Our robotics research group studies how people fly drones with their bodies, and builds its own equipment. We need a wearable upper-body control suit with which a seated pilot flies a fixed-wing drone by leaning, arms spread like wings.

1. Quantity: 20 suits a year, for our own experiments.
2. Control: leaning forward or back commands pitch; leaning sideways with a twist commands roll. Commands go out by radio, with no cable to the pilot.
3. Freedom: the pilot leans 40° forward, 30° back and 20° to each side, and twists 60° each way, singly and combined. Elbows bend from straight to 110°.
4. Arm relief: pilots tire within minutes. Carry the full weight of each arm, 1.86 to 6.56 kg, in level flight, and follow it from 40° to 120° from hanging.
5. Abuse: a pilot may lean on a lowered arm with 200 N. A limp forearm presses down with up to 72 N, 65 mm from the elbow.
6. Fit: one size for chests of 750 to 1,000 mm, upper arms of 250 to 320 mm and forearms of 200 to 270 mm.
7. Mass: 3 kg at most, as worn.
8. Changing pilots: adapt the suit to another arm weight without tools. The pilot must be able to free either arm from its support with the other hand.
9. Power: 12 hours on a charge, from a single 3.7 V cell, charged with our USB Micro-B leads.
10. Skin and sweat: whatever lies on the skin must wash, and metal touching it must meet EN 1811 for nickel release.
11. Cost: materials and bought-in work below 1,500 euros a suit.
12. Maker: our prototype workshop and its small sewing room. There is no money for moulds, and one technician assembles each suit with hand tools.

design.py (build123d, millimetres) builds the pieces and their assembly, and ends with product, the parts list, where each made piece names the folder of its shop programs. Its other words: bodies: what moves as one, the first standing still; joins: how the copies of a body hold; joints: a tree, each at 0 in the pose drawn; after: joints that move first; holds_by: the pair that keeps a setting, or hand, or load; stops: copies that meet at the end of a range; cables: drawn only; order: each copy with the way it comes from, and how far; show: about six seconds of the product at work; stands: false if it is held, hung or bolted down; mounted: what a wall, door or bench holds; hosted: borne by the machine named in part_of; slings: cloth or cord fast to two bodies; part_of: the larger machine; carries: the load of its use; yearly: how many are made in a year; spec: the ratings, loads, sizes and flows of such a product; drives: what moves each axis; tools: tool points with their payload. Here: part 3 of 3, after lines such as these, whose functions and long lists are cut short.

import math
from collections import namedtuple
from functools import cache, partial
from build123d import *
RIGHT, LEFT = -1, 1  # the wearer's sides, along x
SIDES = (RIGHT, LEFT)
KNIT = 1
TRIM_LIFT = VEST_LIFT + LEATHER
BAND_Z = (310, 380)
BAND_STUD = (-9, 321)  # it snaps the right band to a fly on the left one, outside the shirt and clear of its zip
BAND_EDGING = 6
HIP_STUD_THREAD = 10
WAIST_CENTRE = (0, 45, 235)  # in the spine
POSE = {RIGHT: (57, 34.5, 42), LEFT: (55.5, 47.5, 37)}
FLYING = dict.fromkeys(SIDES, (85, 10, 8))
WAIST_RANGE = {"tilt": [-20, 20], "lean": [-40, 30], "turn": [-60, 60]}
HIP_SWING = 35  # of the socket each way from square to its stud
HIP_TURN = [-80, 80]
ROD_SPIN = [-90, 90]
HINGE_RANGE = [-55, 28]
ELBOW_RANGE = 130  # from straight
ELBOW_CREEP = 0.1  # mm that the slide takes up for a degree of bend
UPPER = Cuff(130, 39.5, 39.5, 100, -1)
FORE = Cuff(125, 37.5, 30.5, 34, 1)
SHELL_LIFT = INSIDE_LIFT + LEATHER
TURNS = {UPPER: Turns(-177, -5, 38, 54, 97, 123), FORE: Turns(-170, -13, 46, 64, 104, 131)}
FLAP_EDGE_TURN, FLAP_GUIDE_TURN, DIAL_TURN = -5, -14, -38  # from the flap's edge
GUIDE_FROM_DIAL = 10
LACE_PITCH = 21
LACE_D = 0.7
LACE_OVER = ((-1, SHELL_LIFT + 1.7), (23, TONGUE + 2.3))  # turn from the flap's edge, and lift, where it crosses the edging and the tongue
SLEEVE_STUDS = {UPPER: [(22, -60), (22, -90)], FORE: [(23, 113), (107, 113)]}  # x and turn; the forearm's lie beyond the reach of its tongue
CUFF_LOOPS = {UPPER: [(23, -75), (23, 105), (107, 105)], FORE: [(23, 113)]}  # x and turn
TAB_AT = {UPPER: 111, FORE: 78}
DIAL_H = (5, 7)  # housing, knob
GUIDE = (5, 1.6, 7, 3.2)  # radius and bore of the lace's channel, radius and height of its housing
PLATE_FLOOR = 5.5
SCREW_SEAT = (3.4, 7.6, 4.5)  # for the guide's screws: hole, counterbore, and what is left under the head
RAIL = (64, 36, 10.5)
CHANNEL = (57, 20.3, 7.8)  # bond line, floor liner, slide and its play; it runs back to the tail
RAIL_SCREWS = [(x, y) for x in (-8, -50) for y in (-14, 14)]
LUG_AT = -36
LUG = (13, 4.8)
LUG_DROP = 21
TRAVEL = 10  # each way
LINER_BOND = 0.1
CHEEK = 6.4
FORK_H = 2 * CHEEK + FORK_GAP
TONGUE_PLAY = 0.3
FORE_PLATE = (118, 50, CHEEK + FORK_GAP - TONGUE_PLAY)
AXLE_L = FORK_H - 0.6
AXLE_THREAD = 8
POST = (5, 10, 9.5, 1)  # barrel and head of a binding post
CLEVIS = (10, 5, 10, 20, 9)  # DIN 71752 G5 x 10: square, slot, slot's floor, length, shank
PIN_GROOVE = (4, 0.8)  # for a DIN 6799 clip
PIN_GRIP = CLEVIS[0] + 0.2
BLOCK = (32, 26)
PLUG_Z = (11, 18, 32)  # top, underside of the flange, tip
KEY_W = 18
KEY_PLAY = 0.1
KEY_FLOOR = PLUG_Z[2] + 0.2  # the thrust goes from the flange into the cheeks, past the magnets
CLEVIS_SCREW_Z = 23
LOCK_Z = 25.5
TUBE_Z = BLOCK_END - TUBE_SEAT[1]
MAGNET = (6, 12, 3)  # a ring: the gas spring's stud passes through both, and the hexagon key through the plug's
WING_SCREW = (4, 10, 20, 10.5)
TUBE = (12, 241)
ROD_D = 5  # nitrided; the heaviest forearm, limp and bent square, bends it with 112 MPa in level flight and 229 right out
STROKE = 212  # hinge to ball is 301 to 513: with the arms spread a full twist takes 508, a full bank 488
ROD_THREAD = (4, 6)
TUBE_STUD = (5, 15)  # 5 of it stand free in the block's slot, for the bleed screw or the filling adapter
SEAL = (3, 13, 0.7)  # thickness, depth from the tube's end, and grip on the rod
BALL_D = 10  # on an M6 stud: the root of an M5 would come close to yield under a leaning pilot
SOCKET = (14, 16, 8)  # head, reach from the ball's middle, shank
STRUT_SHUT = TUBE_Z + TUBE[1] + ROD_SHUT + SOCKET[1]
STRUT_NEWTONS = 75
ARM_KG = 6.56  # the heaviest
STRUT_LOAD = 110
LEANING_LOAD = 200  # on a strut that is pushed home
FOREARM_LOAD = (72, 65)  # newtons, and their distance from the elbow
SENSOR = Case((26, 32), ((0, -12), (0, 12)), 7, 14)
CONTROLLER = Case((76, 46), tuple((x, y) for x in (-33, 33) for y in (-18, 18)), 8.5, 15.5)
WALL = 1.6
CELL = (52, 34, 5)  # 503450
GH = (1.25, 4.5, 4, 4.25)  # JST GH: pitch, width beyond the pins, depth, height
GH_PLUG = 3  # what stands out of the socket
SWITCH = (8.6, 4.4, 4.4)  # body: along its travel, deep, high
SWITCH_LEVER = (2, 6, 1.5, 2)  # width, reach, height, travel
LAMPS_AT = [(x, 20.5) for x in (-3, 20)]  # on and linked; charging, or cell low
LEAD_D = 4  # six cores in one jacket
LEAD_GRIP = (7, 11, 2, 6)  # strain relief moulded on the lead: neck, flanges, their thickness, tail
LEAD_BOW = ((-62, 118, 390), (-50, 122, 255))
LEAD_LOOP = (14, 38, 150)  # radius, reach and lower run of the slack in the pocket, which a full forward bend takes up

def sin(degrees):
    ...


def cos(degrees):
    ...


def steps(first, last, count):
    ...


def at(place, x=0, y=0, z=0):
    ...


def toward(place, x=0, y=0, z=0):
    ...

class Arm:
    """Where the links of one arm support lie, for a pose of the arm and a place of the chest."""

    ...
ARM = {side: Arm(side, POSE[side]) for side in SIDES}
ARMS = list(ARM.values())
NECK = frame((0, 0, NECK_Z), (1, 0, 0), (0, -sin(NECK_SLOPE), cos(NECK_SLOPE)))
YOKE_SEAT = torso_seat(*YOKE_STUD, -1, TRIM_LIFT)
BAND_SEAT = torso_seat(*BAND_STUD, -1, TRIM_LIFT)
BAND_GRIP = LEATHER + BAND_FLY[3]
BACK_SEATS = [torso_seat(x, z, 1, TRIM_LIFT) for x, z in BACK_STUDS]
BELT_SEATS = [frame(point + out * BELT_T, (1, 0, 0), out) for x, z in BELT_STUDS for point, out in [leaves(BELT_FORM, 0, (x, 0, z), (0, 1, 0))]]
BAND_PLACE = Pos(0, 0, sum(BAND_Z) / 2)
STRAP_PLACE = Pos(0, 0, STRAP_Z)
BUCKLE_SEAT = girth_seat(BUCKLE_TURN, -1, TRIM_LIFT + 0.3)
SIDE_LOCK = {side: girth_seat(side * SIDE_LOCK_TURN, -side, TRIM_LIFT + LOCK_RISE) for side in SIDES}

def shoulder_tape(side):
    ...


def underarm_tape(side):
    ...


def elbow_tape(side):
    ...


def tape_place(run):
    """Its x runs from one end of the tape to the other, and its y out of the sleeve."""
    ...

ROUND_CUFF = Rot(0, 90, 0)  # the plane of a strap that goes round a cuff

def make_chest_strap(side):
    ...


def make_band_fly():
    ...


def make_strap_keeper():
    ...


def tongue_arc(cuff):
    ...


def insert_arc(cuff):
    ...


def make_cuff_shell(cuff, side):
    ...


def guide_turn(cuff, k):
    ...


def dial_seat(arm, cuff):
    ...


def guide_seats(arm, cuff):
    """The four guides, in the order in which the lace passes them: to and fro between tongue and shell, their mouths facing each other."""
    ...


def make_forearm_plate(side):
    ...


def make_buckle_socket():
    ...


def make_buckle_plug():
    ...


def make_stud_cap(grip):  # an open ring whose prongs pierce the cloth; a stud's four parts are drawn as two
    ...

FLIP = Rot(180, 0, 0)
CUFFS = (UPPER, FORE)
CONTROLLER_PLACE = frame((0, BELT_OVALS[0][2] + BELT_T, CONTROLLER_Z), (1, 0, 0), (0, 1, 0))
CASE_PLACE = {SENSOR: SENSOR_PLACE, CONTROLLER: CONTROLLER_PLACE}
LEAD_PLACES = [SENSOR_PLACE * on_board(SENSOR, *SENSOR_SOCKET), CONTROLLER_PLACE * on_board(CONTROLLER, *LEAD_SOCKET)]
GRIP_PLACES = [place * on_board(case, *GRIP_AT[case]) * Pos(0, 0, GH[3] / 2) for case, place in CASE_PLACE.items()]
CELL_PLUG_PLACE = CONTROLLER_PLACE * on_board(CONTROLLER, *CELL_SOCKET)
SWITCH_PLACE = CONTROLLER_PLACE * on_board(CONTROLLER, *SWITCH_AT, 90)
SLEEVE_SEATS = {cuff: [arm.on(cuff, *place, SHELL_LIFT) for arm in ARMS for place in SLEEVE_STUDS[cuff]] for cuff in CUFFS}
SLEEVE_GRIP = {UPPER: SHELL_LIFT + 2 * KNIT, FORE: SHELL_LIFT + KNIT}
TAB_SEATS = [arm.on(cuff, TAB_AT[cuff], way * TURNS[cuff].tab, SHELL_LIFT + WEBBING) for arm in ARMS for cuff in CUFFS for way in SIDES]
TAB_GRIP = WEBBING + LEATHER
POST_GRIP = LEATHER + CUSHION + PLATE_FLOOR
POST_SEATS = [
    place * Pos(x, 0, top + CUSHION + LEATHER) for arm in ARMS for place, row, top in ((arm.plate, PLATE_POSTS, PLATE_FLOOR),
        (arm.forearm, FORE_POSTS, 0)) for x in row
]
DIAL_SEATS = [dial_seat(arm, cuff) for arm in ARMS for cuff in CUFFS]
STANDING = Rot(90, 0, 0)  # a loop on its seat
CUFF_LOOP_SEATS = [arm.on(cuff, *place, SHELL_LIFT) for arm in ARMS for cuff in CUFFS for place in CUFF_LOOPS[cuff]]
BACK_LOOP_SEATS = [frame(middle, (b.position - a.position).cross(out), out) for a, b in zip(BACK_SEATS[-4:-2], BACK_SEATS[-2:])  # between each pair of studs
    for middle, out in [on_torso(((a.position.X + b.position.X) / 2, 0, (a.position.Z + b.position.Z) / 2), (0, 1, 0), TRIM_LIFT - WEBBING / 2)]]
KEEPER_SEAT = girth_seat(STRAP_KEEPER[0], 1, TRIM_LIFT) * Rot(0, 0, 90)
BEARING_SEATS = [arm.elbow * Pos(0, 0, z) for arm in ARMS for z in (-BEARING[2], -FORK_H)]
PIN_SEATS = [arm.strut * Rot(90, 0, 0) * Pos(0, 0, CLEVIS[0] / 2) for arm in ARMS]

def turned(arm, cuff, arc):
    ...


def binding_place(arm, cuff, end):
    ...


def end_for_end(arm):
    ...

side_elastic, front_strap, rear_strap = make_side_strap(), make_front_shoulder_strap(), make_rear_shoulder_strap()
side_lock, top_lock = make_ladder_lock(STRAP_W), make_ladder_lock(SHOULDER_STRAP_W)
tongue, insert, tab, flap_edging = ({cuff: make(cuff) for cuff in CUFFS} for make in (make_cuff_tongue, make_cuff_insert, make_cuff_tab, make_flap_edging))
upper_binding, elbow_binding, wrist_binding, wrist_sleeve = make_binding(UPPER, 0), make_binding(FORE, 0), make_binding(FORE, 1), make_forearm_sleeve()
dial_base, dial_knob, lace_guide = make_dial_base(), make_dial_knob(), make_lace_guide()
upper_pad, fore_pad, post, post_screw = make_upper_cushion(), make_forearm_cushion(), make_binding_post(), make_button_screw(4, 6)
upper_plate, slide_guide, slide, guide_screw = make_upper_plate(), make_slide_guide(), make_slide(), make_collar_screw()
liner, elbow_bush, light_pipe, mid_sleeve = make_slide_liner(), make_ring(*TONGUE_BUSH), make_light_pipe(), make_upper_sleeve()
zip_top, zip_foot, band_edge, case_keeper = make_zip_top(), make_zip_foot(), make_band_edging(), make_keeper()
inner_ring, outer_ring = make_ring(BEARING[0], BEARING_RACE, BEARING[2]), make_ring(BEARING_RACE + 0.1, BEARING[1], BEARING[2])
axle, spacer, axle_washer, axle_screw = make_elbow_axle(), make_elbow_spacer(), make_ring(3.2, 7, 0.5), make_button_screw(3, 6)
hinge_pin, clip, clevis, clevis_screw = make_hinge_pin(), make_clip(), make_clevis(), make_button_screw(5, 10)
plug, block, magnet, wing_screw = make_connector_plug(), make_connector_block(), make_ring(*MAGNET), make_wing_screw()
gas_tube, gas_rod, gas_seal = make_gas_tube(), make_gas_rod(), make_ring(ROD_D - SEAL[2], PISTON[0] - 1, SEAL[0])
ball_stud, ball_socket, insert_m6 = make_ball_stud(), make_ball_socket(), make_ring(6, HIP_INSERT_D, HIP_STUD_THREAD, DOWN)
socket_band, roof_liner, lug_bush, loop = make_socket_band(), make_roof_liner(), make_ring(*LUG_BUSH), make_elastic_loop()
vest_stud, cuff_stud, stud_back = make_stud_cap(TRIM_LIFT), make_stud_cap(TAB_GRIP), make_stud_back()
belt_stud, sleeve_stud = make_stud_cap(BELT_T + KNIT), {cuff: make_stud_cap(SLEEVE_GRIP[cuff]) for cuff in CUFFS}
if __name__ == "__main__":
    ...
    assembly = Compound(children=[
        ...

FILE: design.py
        *[BAND_PLACE * Pos(0, 0, way * (BAND_Z[1] - BAND_Z[0] - BAND_EDGING) / 2) * Rot(0, 180 * (side == RIGHT), 0) * band_edge for side in SIDES for way in SIDES],  # Band edging
        Pos(0, 0, BAND_STUD[1]) * make_band_fly(),  # Band fly-1
        STRAP_PLACE * KEEPER_SEAT * STANDING * make_strap_keeper(),  # Strap keeper-1
        STRAP_PLACE * BUCKLE_SEAT * make_buckle_socket(),  # Buckle socket-1
        STRAP_PLACE * BUCKLE_SEAT * make_buckle_plug(),  # Buckle plug-1
        *[STRAP_PLACE * SIDE_LOCK[side] * side_lock for side in SIDES],  # Side lock
        STRAP_PLACE * make_chest_strap(RIGHT),  # Chest strap right-1
        STRAP_PLACE * make_chest_strap(LEFT),  # Chest strap left-1
        *[STRAP_PLACE * Rot(0, 180 * (side == RIGHT), 0) * side_elastic for side in SIDES],  # Side elastic
        YOKE_SEAT * make_stud_cap(TRIM_LIFT + KNIT),  # Yoke stud-1
        YOKE_SEAT * Pos(0, 0, -TRIM_LIFT - KNIT) * stud_back,  # Yoke stud back-1
        BAND_SEAT * make_stud_cap(BAND_GRIP),  # Band stud-1
        BAND_SEAT * Pos(0, 0, -BAND_GRIP) * stud_back,  # Band stud back-1
        *[seat * vest_stud for seat in BACK_SEATS],  # Vest stud
        *[seat * Pos(0, 0, -TRIM_LIFT) * stud_back for seat in BACK_SEATS],  # Vest stud back
        ARM[RIGHT].upper * make_cuff_shell(UPPER, RIGHT),  # Upper cuff right-1
        ARM[LEFT].upper * make_cuff_shell(UPPER, LEFT),  # Upper cuff left-1
        ARM[RIGHT].fore * make_cuff_shell(FORE, RIGHT),  # Forearm cuff right-1
        ARM[LEFT].fore * make_cuff_shell(FORE, LEFT),  # Forearm cuff left-1
        *[turned(arm, UPPER, tongue_arc(UPPER)) * end_for_end(arm) * tongue[UPPER] for arm in ARMS],  # Upper tongue
        *[turned(arm, FORE, tongue_arc(FORE)) * tongue[FORE] for arm in ARMS],  # Forearm tongue
        *[turned(arm, UPPER, insert_arc(UPPER)) * insert[UPPER] for arm in ARMS],  # Upper elastic
        *[turned(arm, FORE, insert_arc(FORE)) * insert[FORE] for arm in ARMS],  # Forearm elastic
        *[binding_place(arm, UPPER, end) * upper_binding for arm in ARMS for end in (0, 1)],  # Upper binding
        *[binding_place(arm, FORE, 0) * elbow_binding for arm in ARMS],  # Elbow binding
        *[binding_place(arm, FORE, 1) * wrist_binding for arm in ARMS],  # Wrist binding
        *[arm.on(UPPER, UPPER.length / 2, TURNS[UPPER].flap + FLAP_EDGE_TURN, SHELL_LIFT) * flap_edging[UPPER] for arm in ARMS],  # Upper flap edging
        *[arm.on(FORE, FORE.length / 2, TURNS[FORE].flap + FLAP_EDGE_TURN, SHELL_LIFT) * flap_edging[FORE] for arm in ARMS],  # Forearm flap edging
        *[seat * STANDING * loop for seat in (*CUFF_LOOP_SEATS, *BACK_LOOP_SEATS)],  # Elastic loop
        *[seat * dial_base for seat in DIAL_SEATS],  # Dial base
        *[seat * Pos(0, 0, DIAL_H[0] + 0.05) * dial_knob for seat in DIAL_SEATS],  # Dial knob
        *[seat * lace_guide for arm in ARMS for cuff in CUFFS for seat in guide_seats(arm, cuff)],  # Lace guide
        *[arm.upper * Pos(TAB_AT[UPPER], 0, 0) * ROUND_CUFF * tab[UPPER] for arm in ARMS],  # Upper tab
        *[arm.fore * Pos(TAB_AT[FORE], 0, 0) * ROUND_CUFF * tab[FORE] for arm in ARMS],  # Forearm tab
        *[seat * cuff_stud for seat in TAB_SEATS],  # Cuff stud
        *[seat * Pos(0, 0, -TAB_GRIP) * stud_back for seat in TAB_SEATS],  # Cuff stud back
        *[seat * sleeve_stud[UPPER] for seat in SLEEVE_SEATS[UPPER]],  # Upper stud
        *[seat * Pos(0, 0, -SLEEVE_GRIP[UPPER]) * stud_back for seat in SLEEVE_SEATS[UPPER]],  # Upper stud back
        *[seat * sleeve_stud[FORE] for seat in SLEEVE_SEATS[FORE]],  # Forearm stud
        *[seat * Pos(0, 0, -SLEEVE_GRIP[FORE]) * stud_back for seat in SLEEVE_SEATS[FORE]],  # Forearm stud back
        *[arm.upper * upper_pad for arm in ARMS],  # Upper cushion
        *[arm.forearm * fore_pad for arm in ARMS],  # Forearm cushion
        *[seat * post for seat in POST_SEATS],  # Binding post
        *[seat * Pos(0, 0, -POST_GRIP) * FLIP * post_screw for seat in POST_SEATS],  # Post screw
        *[arm.plate * upper_plate for arm in ARMS],  # Upper-arm plate
        *[arm.guide * slide_guide for arm in ARMS],  # Slide guide
        *[arm.guide * Pos(LUG_AT, LUG[1] / 2, -LUG_DROP) * Rot(90, 0, 0) * lug_bush for arm in ARMS],  # Lug bush
        *[arm.plate * Pos(x, y, SCREW_SEAT[2]) * guide_screw for arm in ARMS for x, y in RAIL_SCREWS],  # Guide screw
        *[arm.guide * Pos(0, 0, LINER_BOND - CHANNEL[2]) * liner for arm in ARMS],  # Slide liner
        *[arm.guide * roof_liner for arm in ARMS],  # Roof liner
        *[arm.elbow * slide for arm in ARMS],  # Slide
        *[seat * outer_ring for seat in BEARING_SEATS],  # Bearing outer ring
        *[seat * inner_ring for seat in BEARING_SEATS],  # Bearing inner ring
        *[arm.elbow * face * spacer for arm in ARMS for face in (Pos(0, 0, -CHEEK - TONGUE_PLAY), Pos(0, 0, -FORE_PLATE[2]) * FLIP)],  # Elbow spacer
        *[arm.elbow * Pos(0, 0, -FORE_PLATE[2]) * elbow_bush for arm in ARMS],  # Elbow bush
        *[arm.elbow * axle for arm in ARMS],  # Elbow axle
        *[arm.elbow * Pos(0, 0, -FORK_H) * FLIP * axle_washer for arm in ARMS],  # Axle washer
        *[arm.elbow * Pos(0, 0, -FORK_H - 0.5) * FLIP * axle_screw for arm in ARMS],  # Axle screw
        ARM[RIGHT].forearm * make_forearm_plate(RIGHT),  # Forearm plate right-1
        ARM[LEFT].forearm * make_forearm_plate(LEFT),  # Forearm plate left-1
        *[seat * hinge_pin for seat in PIN_SEATS],  # Hinge pin
        *[seat * Pos(0, 0, -PIN_GRIP - PIN_GROOVE[1] + 0.05) * Rot(0, 0, 90) * clip for seat in PIN_SEATS],  # Pin clip
        *[arm.strut * clevis for arm in ARMS],  # Clevis
        *[arm.strut * plug for arm in ARMS],  # Connector plug
        *[arm.strut * Pos(0, 0, CLEVIS_SCREW_Z) * clevis_screw for arm in ARMS],  # Clevis screw
        *[arm.strut * Pos(0, 0, z) * magnet for arm in ARMS for z in (PLUG_Z[2] - MAGNET[2], KEY_FLOOR)],  # Magnet
        *[arm.strut * block for arm in ARMS],  # Connector block
        *[arm.strut * Pos(-BLOCK[0] / 2, 0, LOCK_Z) * Rot(0, -90, 0) * wing_screw for arm in ARMS],  # Wing screw
        *[arm.strut * Pos(0, 0, TUBE_Z) * gas_tube for arm in ARMS],  # Gas spring tube
        *[arm.strut * Pos(0, 0, TUBE_Z + TUBE[1] - SEAL[1]) * gas_seal for arm in ARMS],  # Gas spring seal
        *[arm.strut * Pos(0, 0, arm.length - SOCKET[1]) * gas_rod for arm in ARMS],  # Gas spring rod
        *[arm.socket * ball_socket for arm in ARMS],  # Ball socket
        *[arm.socket * socket_band for arm in ARMS],  # Socket band
    ])


# ---- The product
WORD = {RIGHT: "right", LEFT: "left"}
BLUE, BLACK, DARK, HIDE, GREY = "#2226b4 fabric", "#1c1c1f fabric", "#2c2d33 fabric", "#34353a leather", "#807e88 fabric"
BELT_UNIT = "motorcycle kidney belt, 730 to 940 mm, hook-and-loop"
GAS_UNIT = f"gas spring {ROD_D}/{TUBE[0]}, stroke {STROKE}, {STRUT_NEWTONS} N, nitrided rod with M4 end, long guide, throttled piston, valve in an M5 x {TUBE_STUD[1]} stud, made to order"
BALL_UNIT = f"wide-angle ball joint, {BALL_D} mm steel ball on an M6 stud, nylon socket M4 with a safety band, swings {HIP_SWING} degrees each way"
ZIP_UNIT = "open-end nylon zip No. 3, 330 mm"
SWITCH_UNIT = "slide switch SPDT, 8.6 x 4.4, 2 mm travel, lever 6, right angle, 12 V 0.1 A"
DIAL_UNIT = "dial lacing reel with ratchet, 27 mm"
BUCKLE_UNIT = "side-release buckle 25 mm, acetal, black"
STUD_UNIT = "open-ring prong press stud 10 mm, brass, tin plated"  # nickel-free to EN 1811: the backs lie on the skin


def made(material, finish, *names, **more):
    return {name: {"folder": name.lower().replace(" ", "_").replace("-", "_"), "material": material, "finish": finish, **more} for name in names}


def bought(what, material, finish, grams, *threads):
    return {"bought": what, "material": material, "finish": finish, "grams": grams, **({"threads": list(threads)} if threads else {})}


def thread(male, d, first, last):
    return {"male": male, "d": d, "pitch": {3: 0.5, 4: 0.7, 5: 0.8, 6: 1}[d], "from": first, "to": last}


def pair(*names):
    return [f"{name} {WORD[side]}" for name in names for side in SIDES]


def sided(name, side):
    return f"{name} {WORD[side]}-1"


def each(name, side, count):
    """The copies of a piece on one side."""
    return [f"{name}-{count * SIDES.index(side) + k + 1}" for k in range(count)]


def one(name, side):
    return each(name, side, 1)[0]


def all_of(name, count):
    return [f"{name}-{k + 1}" for k in range(count)]


BACK_LOOPS = all_of("Elastic loop", len(CUFF_LOOP_SEATS) + len(BACK_LOOP_SEATS))[len(CUFF_LOOP_SEATS):]


def cuff_copies(side, cuff):
    k, word, loops = CUFFS.index(cuff), "Upper" if cuff == UPPER else "Forearm", each("Elastic loop", side, len(CUFF_LOOP_SEATS) // 2)

    def own(name, count):
        return each(name, side, 2 * count)[k * count:(k + 1) * count]

    return {
        "shell": sided(f"{word} cuff", side), "tongue": one(f"{word} tongue", side), "elastic": one(f"{word} elastic", side),
        "edging": one(f"{word} flap edging", side), "tab": one(f"{word} tab", side), "cushion": one(f"{word} cushion", side),
        "plate": one("Upper-arm plate", side) if cuff == UPPER else sided("Forearm plate", side), "base": own("Dial base", 1)[0],
        "bindings": each("Upper binding", side, 2) if cuff == UPPER else [one("Elbow binding", side), one("Wrist binding", side)],
        "guides": own("Lace guide", 4), "studs": own("Cuff stud", 2), "backs": own("Cuff stud back", 2), "posts": own("Binding post", 2),
        "screws": own("Post screw", 2), "sleeve": one(f"{word} sleeve", side), "snaps": each(f"{word} stud", side, 2),
        "snap backs": each(f"{word} stud back", side, 2), "loops": loops[len(CUFF_LOOPS[UPPER]):] if k else loops[:len(CUFF_LOOPS[UPPER])],
    }


def link(side, cuff):
    return f"{WORD[side]} {'upper arm' if cuff == UPPER else 'forearm'}"


def knob(side, cuff):
    return each("Dial knob", side, 2)[CUFFS.index(cuff)]


def arm_bodies(side):
    word = WORD[side]
    cuffs = {cuff: [copy for entry in cuff_copies(side, cuff).values() for copy in ([entry] if isinstance(entry, str) else entry)] for cuff in CUFFS}
    return {
        link(side, UPPER): [*cuffs[UPPER], *(one(name, side) for name in ("Slide guide", "Lug bush", "Slide liner", "Roof liner")), *each("Guide screw", side, 4),
            *(sided(name, side) for name in ("Sleeve cap", "Shoulder tape", "Underarm tape", "Elbow sleeve", "Elbow tape"))],
        f"{word} slide": [one("Slide", side), *each("Bearing outer ring", side, 2)],
        link(side, FORE): [*cuffs[FORE], *each("Bearing inner ring", side, 2), *each("Elbow spacer", side, 2),
            *(one(name, side) for name in ("Elbow axle", "Axle washer", "Axle screw", "Elbow bush"))],
        f"{word} strut": [*each("Magnet", side, 2), *(one(name, side) for name in (
            "Hinge pin", "Pin clip", "Clevis", "Clevis screw", "Connector plug", "Connector block", "Wing screw", "Gas spring tube", "Gas spring seal"))],
        f"{word} rod": [one(name, side) for name in ("Gas spring rod", "Ball socket", "Socket band")],
        **{f"{link(side, cuff)} dial": [knob(side, cuff)] for cuff in CUFFS},
    }

def side_joins(side):
    """The guide, post and axle screws and the strut's ends have a dry nylon patch: liquid thread locker cracks ABS, and a strut must come apart by hand."""
    s, n = partial(sided, side=side), partial(one, side=side)
    sewn = [
        (s("Hip cover"), "Belt-1"), (s("Shirt front"), "Shirt back-1"), (s("Shirt yoke"), s("Shirt front")), (s("Shirt yoke"), "Shirt back-1"),
        (s("Sleeve cap"), "Shirt back-1"), (s("Sleeve cap"), s("Shirt front")), (s("Shoulder tape"), s("Sleeve cap")), (s("Underarm tape"), s("Sleeve cap")),
        (s("Underarm tape"), "Shirt back-1"),
        (s("Sleeve cap"), n("Upper sleeve")), (n("Upper sleeve"), s("Elbow sleeve")), (s("Elbow sleeve"), n("Forearm sleeve")),
        (s("Elbow tape"), s("Elbow sleeve")), (s("Shirt waist"), s("Shirt front")), (s("Shirt waist"), "Shirt back-1"),
        (n("Zip top"), s("Shirt front")), (n("Zip foot"), s("Shirt waist")), (n("Case keeper"), "Pocket-1"), (n("Case keeper"), "Belt-1"),
        *((copy, s("Chest band")) for copy in each("Band edging", side, 2)),
        (s("Chest panel"), s("Yoke")), (s("Chest panel"), s("Chest band")), (s("Neck edging"), s("Yoke")), (s("Armhole edging"), s("Yoke")),
        (s("Yoke piping"), s("Yoke")), (s("Back armhole edging"), "Vest back-1"),
        (s("Shoulder tab"), "Vest back-1"), (n("Rear shoulder strap"), s("Shoulder tab")), (n("Front shoulder strap"), s("Yoke")),
        (s("Chest strap"), s("Chest band")), (n("Side elastic"), "Vest back-1"), (n("Side elastic"), n("Side lock")), (n("Rear shoulder strap"), n("Shoulder lock")),
        (s("Chest strap"), "Buckle plug-1" if side == RIGHT else "Buckle socket-1"),
    ]
    joins = [[s("Hip plate"), "Belt-1", "glue"]]  # the glue only tacks it: stitches through its rim and the belt bear the load
    joins += [[n("Hip insert"), s("Hip plate"), "press"]]  # knurled, and melted in
    joins += [[n("Elbow bush"), s("Forearm plate"), "press"], [n("Lug bush"), n("Slide guide"), "press"]]
    joins += [[n("Slide liner"), n("Slide guide"), "glue"]]  # its steel back, with epoxy
    joins += [[ring_copy, n("Slide"), "press"] for ring_copy in each("Bearing outer ring", side, 2)]
    joins += [[copy, n(holder), "glue"] for copy, holder in zip(each("Magnet", side, 2), ("Connector plug", "Connector block"))]  # unlike poles facing
    for cuff in CUFFS:
        c = cuff_copies(side, cuff)
        sewn += [(c["tongue"], c["elastic"]), (c["elastic"], c["shell"]), (c["edging"], c["shell"]), (c["base"], c["shell"])]
        sewn += [(copy, c[cloth]) for copy in c["bindings"] for cloth in ("shell", "tongue")] + [(copy, c["shell"]) for copy in c["loops"]]
        sewn += [(copy, c[("tongue", "shell")[k % 2]]) for k, copy in enumerate(c["guides"])]
        joins += [join for stud in c["studs"] for join in pierced(stud, c["tab"], c["shell"])]
        joins += [join for stud in c["snaps"] for join in pierced(stud, c["shell"], c["sleeve"])]  # the cuffs come off for the shirt to be washed
    return joins + [[*copies, "sew"] for copies in sewn]


def pierced(stud, *cloths):
    return [[stud, cloth, "snap"] for cloth in cloths]  # a half is clinched through each cloth, and the halves snap together


def travel(arm):
    """How far the gas spring can still go in, and out."""
    shown = arm.length - STRUT_SHUT
    return [-shown, STROKE - shown]


def hip_range(arm):
    """The socket's swing about square, counted from where it stands."""
    drawn = ((arm.stud * Rot(0, 0, 90)).inverse() * arm.socket).orientation
    return {"tilt": [-HIP_SWING - drawn.X, HIP_SWING - drawn.X], "lean": [-HIP_SWING - drawn.Y, HIP_SWING - drawn.Y], "turn": HIP_TURN}


def arm_joints(arm):
    """Nothing is driven: the pilot's arm sets each joint, and the gas spring bears its weight."""
    side, word = arm.side, WORD[arm.side]
    away = posture(FLYING, forward=-10, sideways=side * WAIST_RANGE["tilt"][0])  # the socket swings right in only when the chest has leant out of the arm's way
    joints = [
        {"name": f"{word} hip", "type": "ball", "on": "hips", "moves": f"{word} rod", "at": arm.ball, "axis": toward(arm.stud, z=1), "range": hip_range(arm),
            "after": {joint: value for joint, value in away.items() if not joint.startswith(f"{word} hip")}},
        {"name": f"{word} gas spring", "type": "turn-slide", "on": f"{word} rod", "moves": f"{word} strut", "at": at(arm.strut, z=TUBE_Z + TUBE[1]),
            "axis": toward(arm.strut, z=-1), "range": {"slide": travel(arm), "turn": ROD_SPIN},
            "holds_by": [one("Gas spring seal", side), one("Gas spring rod", side)]},  # it is the gas that bears the arm; the seal only damps
        {"name": f"{word} arm hinge", "type": "hinge", "on": f"{word} strut", "moves": link(side, UPPER), "at": arm.strut.position,
            "axis": toward(arm.strut, y=1), "range": HINGE_RANGE,
            "after": {f"{word} gas spring.slide": posture(FLYING)[f"{word} gas spring.slide"]}},
        {"name": f"{word} elbow slide", "type": "slide", "on": link(side, UPPER), "moves": f"{word} slide", "at": arm.plate.position,
            "axis": toward(arm.plate, x=1), "range": [-TRAVEL, TRAVEL], "holds_by": "hand"},
        {"name": f"{word} elbow", "type": "hinge", "on": f"{word} slide", "moves": link(side, FORE), "at": arm.elbow.position,
            "axis": toward(arm.elbow, z=-side), "range": [-arm.bend, ELBOW_RANGE - arm.bend], "holds_by": "hand",
            "after": {f"{word} elbow slide": TRAVEL}},  # toward full flexion the soft cuffs press each other in
    ]
    dials = [
        {"name": f"{link(side, cuff)} dial", "type": "hinge", "on": link(side, cuff), "moves": f"{link(side, cuff)} dial", "at": seat.position,
            "axis": toward(seat, z=1), "holds_by": [cuff_copies(side, cuff)["base"], knob(side, cuff)]}
        for cuff in CUFFS for seat in [dial_seat(arm, cuff)]
    ]
    return joints + dials


def arm_stops(arm):
    word, n = WORD[arm.side], partial(one, side=arm.side)
    return [
        *({"joint": f"{word} gas spring.slide", "at": end, "between": [n("Gas spring rod"), n("Gas spring tube")]} for end in travel(arm)),
        *({"joint": f"{word} elbow slide", "at": end, "between": [n("Slide"), n("Slide guide")]} for end in (-TRAVEL, TRAVEL)),
        {"joint": f"{word} elbow", "at": ELBOW_RANGE - arm.bend, "between": [sided("Forearm plate", arm.side), n("Slide")]},
    ]


def posture(poses, forward=0, sideways=0, twist=0):
    """Every joint's value when the pilot leans so, with each arm in its pose."""
    chest = Pos(WAIST_CENTRE) * Rot(0, sideways, 0) * Rot(forward, 0, 0) * Rot(0, 0, twist) * Pos(WAIST_CENTRE).inverse()
    values = {"waist.tilt": sideways, "waist.lean": -forward, "waist.turn": twist}
    for drawn in ARMS:
        arm, word, hip_axes = Arm(drawn.side, poses[drawn.side], chest), WORD[drawn.side], drawn.stud * Rot(0, 0, 90)
        swing = (hip_axes.inverse() * arm.socket * drawn.socket.inverse() * hip_axes).orientation
        spin = (arm.socket.inverse() * arm.strut * drawn.strut.inverse() * drawn.socket).orientation.X
        before, after = (toward(one_arm.strut.inverse() * one_arm.plate, x=1) for one_arm in (drawn, arm))
        values |= {
            f"{word} hip.tilt": swing.X, f"{word} hip.lean": swing.Y, f"{word} hip.turn": swing.Z,
            f"{word} gas spring.slide": arm.length - drawn.length, f"{word} gas spring.turn": spin,
            f"{word} arm hinge": math.degrees(math.asin(before.cross(after).Y)),
            f"{word} elbow slide": ELBOW_CREEP * (arm.bend - drawn.bend), f"{word} elbow": arm.bend - drawn.bend,
        }
    return {joint: round(value, 1) for joint, value in values.items()}


def put(copies, way=None, travel=60, **more):
    return {"put": [copies] if isinstance(copies, str) else list(copies), **({"from": Vector(way), "travel": travel} if way is not None else {}), **more}


def group(name, *moves):
    return {"group": name, "steps": list(moves)}


def case_steps(case, word, screws, parts=(), inside=(), plugs=(), lamps=()):
    place, k = CASE_PLACE[case], list(CASE_PLACE).index(case)
    out = toward(place, z=1)
    return [
        group(f"{word} board", put(f"{word} board-1"), put([f"Lead socket-{k + 1}", *parts], out, 20), put(f"Lead plug-{k + 1}", toward(LEAD_PLACES[k], x=1), 30),
              *(put(copy, toward(place, x=1), 20) for copy in plugs)),
        group(word, put(f"{word} case-1"), *(put(copy, out, 30) for copy in inside), put(f"@{word} board", out, 30), put(f"Lead grip-{k + 1}", out, 30),
              put(f"{word} lid-1", out, 30), put([*screws, *lamps], out, 30)),
    ]


def stud_steps(name, seats):
    """Each cap goes on from outside, and its back comes down through the neck."""
    return [move for k, seat in enumerate(seats, 1) for out in [toward(seat, z=1)] for move in (put(f"{name}-{k}", out, 30),
        put(f"{name} back-{k}", path=[-out * 10, Vector(0, 0, seat.position.Z - 20) - seat.position, Vector(0, 0, 690) - seat.position]))]


def cuff_steps(side, cuff):
    arm, c, turns = ARM[side], cuff_copies(side, cuff), TURNS[cuff]
    along, up = toward(arm.cuffs[cuff], x=1), toward(arm.plate if cuff == UPPER else arm.forearm, z=1)

    def out(turn):
        return toward(arm.on(cuff, 0, turn, 0), z=1)

    return [
        put(c["cushion"], up, 30), put(c["tab"], in_place="wound"), put(c["shell"], up, 80), put(c["posts"], up, 120), put(c["screws"], -up, 30),
        *(move for way, stud, back in zip(SIDES, c["studs"], c["backs"]) for move in (
            put(stud, out(way * turns.tab), 30), put(back, path=[-out(way * turns.tab) * 10, -out(way * turns.tab) * 10 + along * 150]))),
        put(c["elastic"], -along, 150), put(c["tongue"], -along, 150), put(c["edging"], out(turns.flap + FLAP_EDGE_TURN), 20),
        put(c["bindings"], in_place="wound"), *(put(copy, out(guide_turn(cuff, k)), 20) for k, copy in enumerate(c["guides"])),
        put([c["base"], knob(side, cuff)], out(turns.flap + DIAL_TURN), 30),
    ]


def arm_steps(side):
    arm, word, n = ARM[side], WORD[side], partial(one, side=side)
    up, down = toward(arm.plate, z=1), toward(arm.strut, z=1)
    pin = toward(PIN_SEATS[SIDES.index(side)], z=1)
    spacers, outer, inner, magnets = (each(name, side, 2) for name in ("Elbow spacer", "Bearing outer ring", "Bearing inner ring", "Magnet"))
    return [
        group(f"{word} tongue", put(sided("Forearm plate", side)), put(n("Elbow bush"), up, 20)),
        group(f"{word} elbow", put(n("Slide")), put(f"@{word} tongue", toward(arm.forearm, x=1), 50),
              *(move for k, way in enumerate((up, -up)) for move in (put(spacers[k], way, 20), put([outer[k], inner[k]], way, 20))),
              put(n("Elbow axle"), up, 30), put(n("Axle washer"), -up, 20), put(n("Axle screw"), -up, 20)),
        group(f"{word} plug", put(n("Connector plug")), put(n("Clevis"), -down, 30), put(n("Clevis screw"), down, 30), put(magnets[0], down, 20)),
        group(f"{word} support", put(n("Slide guide")), put(n("Lug bush"), toward(arm.guide, y=1), 30), put(n("Slide liner"), up, 20), put(f"@{word} elbow", up, 30),
              put(n("Roof liner"), up, 20), put(n("Upper-arm plate"), up, 30), put(each("Guide screw", side, 4), up, 30),
              put(f"@{word} plug", down, 40), put(n("Hinge pin"), pin, 30), put(n("Pin clip"), -toward(PIN_SEATS[SIDES.index(side)], y=1), 30),
              *cuff_steps(side, UPPER), *cuff_steps(side, FORE)),
        group(f"{word} strut", put(n("Connector block")), put(magnets[1], -down, 30),
              put([n(f"Gas spring {part}") for part in ("tube", "seal", "rod")], down, 30)),
    ]


def dressing_steps(side):
    arm, word, s = ARM[side], WORD[side], partial(sided, side=side)
    return [
        put(one("Upper sleeve", side), toward(arm.upper, x=1), 140),
        put(s("Elbow sleeve"), toward(arm.upper, x=1), 100), put(one("Forearm sleeve", side), toward(arm.fore, x=1), 30),
        put(s("Elbow tape"), toward(tape_place(elbow_tape(side)), y=1), 30),
        put(f"@{word} strut", toward(arm.strut, z=-1), 15), put(f"@{word} support", along=s("Elbow sleeve")),
        put(one("Wing screw", side), toward(arm.strut, x=-1), 15),
        *(move for cuff in CUFFS for c in [cuff_copies(side, cuff)] for stud, back, place in zip(c["snaps"], c["snap backs"], SLEEVE_STUDS[cuff])
            for out in [toward(arm.on(cuff, *place, 0), z=1)] for move in (put(stud, out, 30), put(back, -out, 20))),
        *(put(copy, toward(arm.on(cuff, *place, 0), z=1), 20) for cuff in CUFFS for copy, place in zip(cuff_copies(side, cuff)["loops"], CUFF_LOOPS[cuff])),
    ]


def lace(arm, cuff):
    """From the dial, to and fro round the guides; a knot holds it at the last one."""
    def place(marks):
        return arm.on(cuff, *marks).position

    (bend, _, _, high), flap = GUIDE, TURNS[cuff].flap
    x, turn = cuff.dial - cuff.way * 3, flap + DIAL_TURN + 16
    through = [(place((x, turn, SHELL_LIFT + 3.5)), toward(arm.on(cuff, cuff.dial, turn, 0), y=-arm.side))]
    for k, seat in enumerate(guide_seats(arm, cuff)):
        onward = math.copysign(1, cuff.way * toward(seat, x=1).dot(toward(arm.cuffs[cuff], x=1)))
        entry = cuff.dial + cuff.way * (GUIDE_FROM_DIAL + LACE_PITCH * k - bend)
        for over, lift in LACE_OVER[::1 if k % 2 == 0 else -1]:
            before, here, after = (place((x + (entry - x) * (t - turn) / (guide_turn(cuff, k) - turn), t, lift)) for t in steps(flap + over - 1, flap + over + 1, 2))
            through.append((here, (after - before).normalized() * (1 if k % 2 == 0 else -1)))
        through += [(at(seat, -onward * bend * cos(a), bend * sin(a), high / 2), toward(seat, onward * sin(a), cos(a))) for a in (0, 90, 180)]
        x, turn = entry + cuff.way * 2 * bend, guide_turn(cuff, k)
    return {"d": LACE_D, "finish": "blackened steel", "through": [[link(arm.side, cuff), point, way] for point, way in through]}


def plug_end(place, y=0):
    return at(place, GH_PLUG, y, GH[3] / 2)


def lead_way():
    """From the sensor, in a bow down the back, and through a loop in the pocket to the controller."""
    (radius, reach, low), (sensor, controller) = LEAD_LOOP, (at(place, WALL + sum(LEAD_GRIP[2:])) for place in GRIP_PLACES)
    x, y, high = controller.X, controller.Y, low + 2 * radius
    loop = [((x - radius, high + radius), (0, 0, -1)), ((x, high), (1, 0, 0)), ((reach - radius, high), (1, 0, 0)), ((reach, low + radius), (0, 0, -1)),
        ((reach - radius, low), (-1, 0, 0)), ((x + radius, low), (-1, 0, 0))]
    return [
        *(["chest", point, (-1, 0, 0)] for point in (plug_end(LEAD_PLACES[0]), sensor)), ["chest", LEAD_BOW[0], (0, 0, -1)], ["hips", LEAD_BOW[1], (0.2, 0, -1)],
        *(["hips", (across, y, z), way] for (across, z), way in loop), *(["hips", point, (0, 0, -1)] for point in (controller, plug_end(LEAD_PLACES[1]))),
    ]


product = {
    "name": "Wearable drone control suit",
    "yearly": 20,
    "part_of": "pilot who wears it",
    "stands": False,
    "mounted": ["Belt-1"],  # the pilot's hips hold it
    "pieces": {
        **made("fabric", BLUE, *pair("Shirt front", "Shirt yoke", "Shirt waist", "Sleeve cap", "Elbow sleeve"), "Upper sleeve", "Forearm sleeve", "Shirt back", "Placket",
            "Upper tab", "Forearm tab"),
        **made("fabric", BLACK, *pair("Shoulder tape", "Underarm tape", "Elbow tape", "Neck edging", "Armhole edging", "Hip cover", "Chest strap"),
               "Closure tab", "Band edging", "Back edging", "Pocket", "Case keeper", "Side elastic", "Front shoulder strap", "Rear shoulder strap",
               *pair("Back armhole edging"), "Back neck edging", "Band fly", "Strap keeper", "Elastic loop"),
        **made("fabric", DARK, *pair("Chest panel", "Yoke piping"), "Chest fly", "Upper elastic", "Forearm elastic"),
        **made("fabric", GREY, "Upper binding", "Elbow binding", "Wrist binding", "Upper flap edging", "Forearm flap edging"),
        **made("leather", HIDE, *pair("Yoke", "Shoulder tab", "Chest band", "Upper cuff", "Forearm cuff"), "Vest back", "Yoke fly", "Upper tongue", "Forearm tongue"),
        **made("foam", "black foam", "Upper cushion", "Forearm cushion"),
        **made("PP", "black plastic", "Back stiffener"),
        **made("ABS", "black plastic", "Upper-arm plate", *pair("Forearm plate"), "Controller case", "Controller lid"),
        **made("aluminium 6061-T6", "black anodised aluminium", "Slide"),
        **made("ABS", "grey plastic", "Sensor case", "Sensor lid"),
        **made("PA12", "black plastic", *pair("Hip plate")),
        **made("aluminium 6061-T6", "black anodised aluminium", "Slide guide", threads=[thread(False, 3, (x, y, 0), (x, y, -RAIL[2])) for x, y in RAIL_SCREWS]),
        **made("aluminium 6061-T6", "black anodised aluminium", "Connector plug"),
        **made("aluminium 6061-T6", "black anodised aluminium", "Connector block", threads=[
            thread(False, TUBE_STUD[0], (0, 0, TUBE_Z), (0, 0, KEY_FLOOR + MAGNET[2])),
            thread(False, WING_SCREW[0], (-KEY_W / 2 - KEY_PLAY, 0, LOCK_Z), (-BLOCK[0] / 2, 0, LOCK_Z))]),
        **made("stainless steel 303", "stainless steel", "Hinge pin", "Elbow spacer"),
        **made("stainless steel 303", "stainless steel", "Elbow axle", threads=[thread(False, 3, (0, 0, -AXLE_L), (0, 0, AXLE_THREAD - AXLE_L))]),
        **made("FR4", "green", "Sensor board", "Controller board"),
        "Belt": bought(BELT_UNIT, "fabric", "#242427 fabric", 260),
        "Belt binding": bought(BELT_UNIT, "fabric", DARK, 8),
        "Belt flap": bought(BELT_UNIT, "fabric", "#141416 fabric", 45),
        "Belt flap binding": bought(BELT_UNIT, "fabric", DARK, 4),
        **{name: bought(BELT_UNIT, "fabric", "#3a3a3e fabric", 5) for name in pair("Belt tab")},
        "Gas spring tube": bought(GAS_UNIT, "mild steel S235", "black paint", 76, thread(True, TUBE_STUD[0], (0, 0, 0), (0, 0, -TUBE_STUD[1]))),
        "Gas spring rod": bought(GAS_UNIT, "steel C45", "chrome", 40, thread(True, ROD_THREAD[0], (0, 0, 0), (0, 0, ROD_THREAD[1]))),
        "Gas spring seal": bought(GAS_UNIT, "rubber NBR", "black rubber", 0.2),
        "Ball stud": bought(BALL_UNIT, "steel C45", "zinc steel", 7.9, thread(True, 6, (0, 0, 0), (0, 0, -HIP_STUD_THREAD))),
        "Ball socket": bought(BALL_UNIT, "PA6", "black plastic", 1.6, thread(False, ROD_THREAD[0], (SOCKET[1], 0, 0), (SOCKET[1] - ROD_THREAD[1] - 2, 0, 0))),
        "Socket band": bought(BALL_UNIT, "spring steel", "zinc steel", 0.4),
        "Clevis": bought("clevis DIN 71752 G5 x 10", "free-cutting steel 11SMnPb30", "zinc steel", 9, thread(False, 5, (0, 0, CLEVIS[3]), (0, 0, CLEVIS[2]))),
        "Wing screw": bought("wing screw M4 x 10, DIN 316", "zinc steel", "blackened steel", 3.5, thread(True, 4, (0, 0, 0), (0, 0, -WING_SCREW[1]))),
        "Binding post": bought("binding post M4, barrel 5 x 10", "brass", "nickel", 1.5, thread(False, 4, (0, 0, -POST[1]), (0, 0, -2))),
        "Dial base": bought(DIAL_UNIT, "PA6", "black plastic", 5),
        "Dial knob": bought(DIAL_UNIT, "PA6", "#2a2a2e plastic", 4),
        "Lace guide": bought("sew-on lace guide for a dial reel, half round, 20 mm over its flange", "PA6", "black plastic", 0.3),
        "Zip top": bought(ZIP_UNIT, "fabric", BLUE, 1.5),
        "Zip foot": bought(ZIP_UNIT, "fabric", BLUE, 1.2),
        "Zip slider": bought(ZIP_UNIT, "zinc", "black paint", 1.8),
        "Slide liner": bought("dry bearing strip 20 x 0.5, PTFE on a steel back, cut to length and punched", "steel DC01", "blackened steel", 3.8),
        "Roof liner": bought("dry bearing strip 36 x 0.5, PTFE on a steel back, cut to length and punched", "steel DC01", "blackened steel", 8.5),
        "Lug bush": bought("hardened steel bush 5 x 7, 4.8 long", "case-hardening steel 16MnCr5", "steel", 0.7),
        "Elbow bush": bought("steel bush 5 x 8 x 8, DIN 179", "case-hardening steel 16MnCr5", "steel", 1.9),
        "Light pipe": bought("press-in light pipe, 5.5 long, for a 2 mm hole", "PC", "clear", 0.03),
        "Buckle socket": bought(BUCKLE_UNIT, "acetal (POM)", "#45454a plastic", 3.2),
        "Buckle plug": bought(BUCKLE_UNIT, "acetal (POM)", "#45454a plastic", 2.8),
        "Side lock": bought("ladder lock 25 mm, acetal", "acetal (POM)", "black plastic", 3),
        "Shoulder lock": bought("ladder lock 20 mm, acetal", "acetal (POM)", "black plastic", 2.5),
        **{f"{name} stud{part}": bought(STUD_UNIT, "brass", "tin", grams) for name in ("Yoke", "Band", "Vest", "Belt", "Cuff", "Upper", "Forearm")
            for part, grams in (("", 0.7), (" back", 0.3))},
        "Cell": bought("lithium polymer pouch cell 503450, 3.7 V, 1000 mAh, with protection board and 10k thermistor, three leads", "foil pouch, lithium polymer", "silver foil", 18),
        "Charging socket": bought("USB Micro-B socket, 5 V 1.8 A", "stainless steel 304", "stainless steel", 0.3),
        "Power switch": bought(SWITCH_UNIT, "zinc steel", "zinc steel", 0.37),
        "Switch lever": bought(SWITCH_UNIT, "acetal (POM)", "black plastic", 0.04),
        "Cell socket": bought("JST GH socket, 3 pins, 1 A", "PA6", "white plastic", 0.1),
        "Cell plug": bought("JST GH plug, 3 pins, 1 A, keyed", "PA6", "white plastic", 0.1),
        "Lead socket": bought("JST GH socket, 6 pins, 1 A", "PA6", "white plastic", 0.3),
        "Lead plug": bought("JST GH plug, 6 pins, 1 A, keyed", "PA6", "white plastic", 0.2),
        "Lead grip": bought("strain relief, moulded on the 4 mm lead", "TPE", "grey rubber", 0.4),
        "Bearing outer ring": {"bought": "BEARING 625"},
        "Bearing inner ring": {"bought": "BEARING 625"},
        "Magnet": bought("ring magnet 12 x 6 x 3, magnetised along, neodymium", "neodymium magnet", "nickel", 1.9),
        "Hip insert": bought("heat-set insert M6 x 10, 8.7 over its knurl, for an 8 mm hole", "brass", "brass", 2.1, thread(False, 6, (0, 0, 0), (0, 0, -HIP_STUD_THREAD))),
        "Pin clip": {"bought": "DIN6799 4"},
        "Guide screw": bought("button head screw with collar ISO 7380-2 M3 x 12, nylon patch", "bolt steel 23MnB4", "blackened steel", 0.9,
            thread(True, 3, (0, 0, 0), (0, 0, -12))),
        "Axle screw": {"bought": "ISO7380 M3x6"},
        "Axle washer": {"bought": "ISO7089 M3"},
        "Post screw": {"bought": "ISO7380 M4x6"},
        "Clevis screw": {"bought": "ISO7380 M5x10"},
        "Case screw": {"bought": "TAPPING 2.2x9.5"},
    },
    "bodies": {
        "hips": ["Belt-1"],
        "chest": [
            *(f"{name}-1" for name in pair("Shirt waist", "Shirt front", "Shirt yoke", "Chest panel", "Yoke", "Neck edging", "Armhole edging", "Shoulder tab",
                "Chest band", "Chest strap", "Yoke piping", "Back armhole edging")),
            *(f"{name}-1" for name in ("Shirt back", "Placket", "Closure tab", "Yoke fly", "Back stiffener", "Vest back", "Buckle socket", "Buckle plug", "Yoke stud",
                "Yoke stud back", "Band stud", "Band stud back", "Chest fly", "Back edging", "Zip slider", "Sensor case", "Sensor lid", "Sensor board",
                "Lead socket", "Lead plug", "Lead grip", "Back neck edging", "Band fly", "Strap keeper")),
            *(copy for name in ("Shoulder lock", "Front shoulder strap", "Rear shoulder strap", "Side lock", "Side elastic", "Case screw", "Zip top", "Zip foot")
                for copy in all_of(name, 2)),
            *all_of("Vest stud", len(BACK_SEATS)), *all_of("Vest stud back", len(BACK_SEATS)), *all_of("Band edging", 4), *BACK_LOOPS,
        ],
        "switch lever": ["Switch lever-1"],
        **arm_bodies(RIGHT), **arm_bodies(LEFT),
    },
    "joins": [
        *side_joins(RIGHT), *side_joins(LEFT),
        ["Pocket-1", "Belt-1", "sew"], ["Placket-1", "Shirt waist right-1", "sew"], ["Chest fly-1", "Chest panel right-1", "sew"], ["Back edging-1", "Vest back-1", "sew"],
        ["Shirt waist right-1", "Shirt waist left-1", "sew"],  # at the spine; the zip closes the front
        *(join for stud, side in zip(all_of("Belt stud", len(BELT_SEATS)), 2 * SIDES) for join in pierced(stud, "Belt-1", sided("Shirt waist", side))),
        *([copy, "Controller lid-1", "press"] for copy in all_of("Light pipe", len(LAMPS_AT))),
        ["Closure tab-1", "Yoke left-1", "sew"], ["Yoke fly-1", "Yoke left-1", "sew"], ["Back stiffener-1", "Vest back-1", "sew"], ["Sensor case-1", "Vest back-1", "sew"],
        *pierced("Yoke stud-1", "Yoke right-1", "Yoke fly-1"),
        *pierced("Band stud-1", "Chest band right-1", "Band fly-1"),
        ["Band fly-1", "Chest band left-1", "sew"], ["Strap keeper-1", "Chest band right-1", "sew"], *([copy, "Vest back-1", "sew"] for copy in ("Back neck edging-1", *BACK_LOOPS)),
        *(join for stud in all_of("Vest stud", len(BACK_SEATS)) for join in pierced(stud, "Vest back-1", "Shirt back-1")),
        ["Lead socket-1", "Sensor board-1", "solder"], *([copy, "Controller board-1", "solder"]
            for copy in ("Lead socket-2", "Cell socket-1", "Charging socket-1", "Power switch-1")),
        ["Cell-1", "Controller case-1", "glue"],  # by a pull-tab adhesive strip
    ],
    "joints": [
        {"name": "waist", "type": "ball", "on": "hips", "moves": "chest", "at": WAIST_CENTRE, "axis": (0, 0, 1), "range": WAIST_RANGE,
            "hosted": True,  # the pilot's spine bends all along its length
            "after": {joint: value for joint, value in posture(FLYING).items() if not joint.startswith("waist")}},
        *arm_joints(ARM[RIGHT]), *arm_joints(ARM[LEFT]),
        {"name": "power switch", "type": "slide", "on": "hips", "moves": "switch lever", "at": at(SWITCH_PLACE, z=SWITCH[2] / 2), "axis": toward(SWITCH_PLACE, y=1),
            "range": [0, SWITCH_LEVER[3]], "holds_by": ["Power switch-1", "Switch lever-1"]},
    ],
    "drives": [],  # the suit is passive
    "stops": [*arm_stops(ARM[RIGHT]), *arm_stops(ARM[LEFT])],
    "tools": [{"on": one("Upper-arm plate", arm.side), "at": at(arm.plate, LUG_AT, 0, PLATE_FLOOR), "payload_kg": ARM_KG} for arm in ARMS],
    "carries": [{"on": [one("Upper-arm plate", arm.side)], "newtons": STRUT_LOAD, "way": toward(arm.strut, z=1)} for arm in ARMS],
    "spec": {
        "grams": 2400,
        "volts": 3.7, "run_hours": 12,
        "loads": [load for arm in ARMS for load in (
            {"on": one("Upper-arm plate", arm.side), "newtons": LEANING_LOAD, "way": toward(arm.strut, z=1), "at": at(arm.plate, LUG_AT, 0, PLATE_FLOOR)},
            {"on": sided("Forearm plate", arm.side), "newtons": FOREARM_LOAD[0], "way": toward(arm.forearm, z=-1), "at": at(arm.forearm, FOREARM_LOAD[1])})],
    },
    "slings": [
        *([copy, "hips", "chest"] for copy in ("Shirt waist right-1", "Shirt waist left-1", "Placket-1", *all_of("Zip foot", 2))),
        *([sided(name, side), "chest", link(side, UPPER)] for side in SIDES for name in ("Sleeve cap", "Underarm tape")),
        *([sided(name, side), link(side, UPPER), link(side, FORE)] for side in SIDES for name in ("Elbow sleeve", "Elbow tape")),
    ],
    # Rails: USB 5 V, 0.2 A, feeds only the charger, which reads the cell's thermistor by the yellow lead. The cell gives 3.7 V through its red
    # and black leads, a 0.5 A resettable fuse and the slide switch to the regulator, whose 3.3 V, 60 mA at most, feed the controller and the
    # radio; the green lamp shows on and linked, the red one charging or a low cell. The six-core lead carries 3.3 V, 4 mA, ground and SPI to the
    # inertial sensor. There is no motor, brake, encoder, fan or stop button. The four thin cables are the cuffs' laces.
    "cables": [
        {"d": LEAD_D, "cores": 6, "finish": "grey rubber", "through": lead_way()},
        *({"d": 1, "finish": colour, "through": [
            ["hips", at(CONTROLLER_PLACE, CELL[0] / 2 - 2, y, WALL + CELL[2] / 2), (1, 0, 0)], ["hips", at(CONTROLLER_PLACE, 33, y, CONTROLLER.deck), (0, 1, 0)],
            ["hips", plug_end(CELL_PLUG_PLACE, y), (-1, 0, 0)]]} for colour, y in (("red rubber", -GH[0]), ("yellow rubber", 0), ("black rubber", GH[0]))),  # pins 1 to 3: plus, thermistor, minus
        *(lace(arm, cuff) for arm in ARMS for cuff in CUFFS),
    ],
    "order": [
        put([f"{name}-1" for name in ("Belt", "Belt binding", "Belt flap", "Belt flap binding", *pair("Belt tab"))]),
        *(move for arm in ARMS for out in [toward(arm.stud, z=1)] for move in (
            put(sided("Hip plate", arm.side), out, 40), put(one("Hip insert", arm.side), out, 20), put(sided("Hip cover", arm.side), out, 40),
            put([one(name, arm.side) for name in ("Ball stud", "Ball socket", "Socket band")], out, 20))),
        *case_steps(CONTROLLER, "Controller", all_of("Case screw", 6)[2:], ["Cell socket-1", "Charging socket-1", "Power switch-1", "Switch lever-1"], ["Cell-1"],
            ["Cell plug-1"], all_of("Light pipe", len(LAMPS_AT))),
        put("Pocket-1", (0, 1, 0)), put(all_of("Case keeper", 2), (0, 1, 0)), put("@Controller", (0, 0, 1), 140),
        *(put(sided("Shirt waist", side), (0, 0, 1), 80) for side in SIDES), put("Placket-1", (0, -1, 0)),
        *stud_steps("Belt stud", BELT_SEATS),
        put("Shirt back-1", (0, 1, 0), 200),
        *(move for side in SIDES for move in (
            put(sided("Shirt yoke", side), (0, -1, -0.3), 200), put(sided("Shirt front", side), (0, -1, 0), 200), put(sided("Sleeve cap", side), (side, 0, 0), 100),
            put(sided("Shoulder tape", side), toward(tape_place(shoulder_tape(side)), y=1), 30),
            put(sided("Underarm tape", side), toward(tape_place(underarm_tape(side)), y=1), 30))),
        put([*all_of("Zip top", 2), *all_of("Zip foot", 2), "Zip slider-1"], path=[(0, 80, 0), (0, 80, 480)]),
        put("Yoke fly-1", (0, -1, 0)), put("Back stiffener-1", (0, 1, 0)), put("Vest back-1", (0, 1, 0), 120), put("Back edging-1", (0, 1, 0), 120),
        put([*(sided("Back armhole edging", side) for side in SIDES), "Back neck edging-1", *BACK_LOOPS], (0, 1, 0), 120),
        group("chest band", put("Chest band right-1"), put("Band fly-1", (0, 1, 0), 20), put("Chest band left-1", (0, -1, 0), 120),
              put("Band stud-1", toward(BAND_SEAT, z=1), 30), put("Band stud back-1", toward(BAND_SEAT, z=-1), 30)),
        *(put(sided("Chest panel", side), (0, -1, 0), 120) for side in SIDES), put("@chest band", (0, -1, 0), 120),
        *(move for side in SIDES for above in [toward(NECK, z=1)] for move in (
            put(sided("Yoke", side), above, 120), put(each("Band edging", side, 2), (side, -1, 0)), put(sided("Yoke piping", side), (0, -1, 0)),
            put(sided("Neck edging", side), above), put(sided("Armhole edging", side), above), put(sided("Shoulder tab", side), (0, 0, 1)),
            put(one("Shoulder lock", side), (0, -1, 1)), put(one("Rear shoulder strap", side), in_place="threaded"),
            put(one("Front shoulder strap", side), in_place="threaded"),
            put(one("Side lock", side), (side, 0, 0)), put(one("Side elastic", side), in_place="threaded"))),
        put(["Closure tab-1", "Chest fly-1"], (0, -1, 0)), put(["Buckle socket-1", "Buckle plug-1"], (0, -1, 0)),
        put("Strap keeper-1", toward(KEEPER_SEAT, z=1), 20), *(put(sided("Chest strap", side), in_place="threaded") for side in SIDES),
        *stud_steps("Yoke stud", [YOKE_SEAT]), *stud_steps("Vest stud", BACK_SEATS),
        *case_steps(SENSOR, "Sensor", all_of("Case screw", 2)), put("@Sensor", (0, 1, 0)),
        *(move for side in SIDES for move in (*arm_steps(side), *dressing_steps(side))),
    ],
    "show": [
        {"move": posture(FLYING), "seconds": 1.4},
        {"move": posture(FLYING, forward=18), "seconds": 1},
        {"move": posture(FLYING, sideways=9, twist=8), "seconds": 1.2},
        {"move": posture(FLYING, sideways=-9, twist=-8), "seconds": 1.3},
        {"move": posture(POSE), "seconds": 1.3},
    ],
}
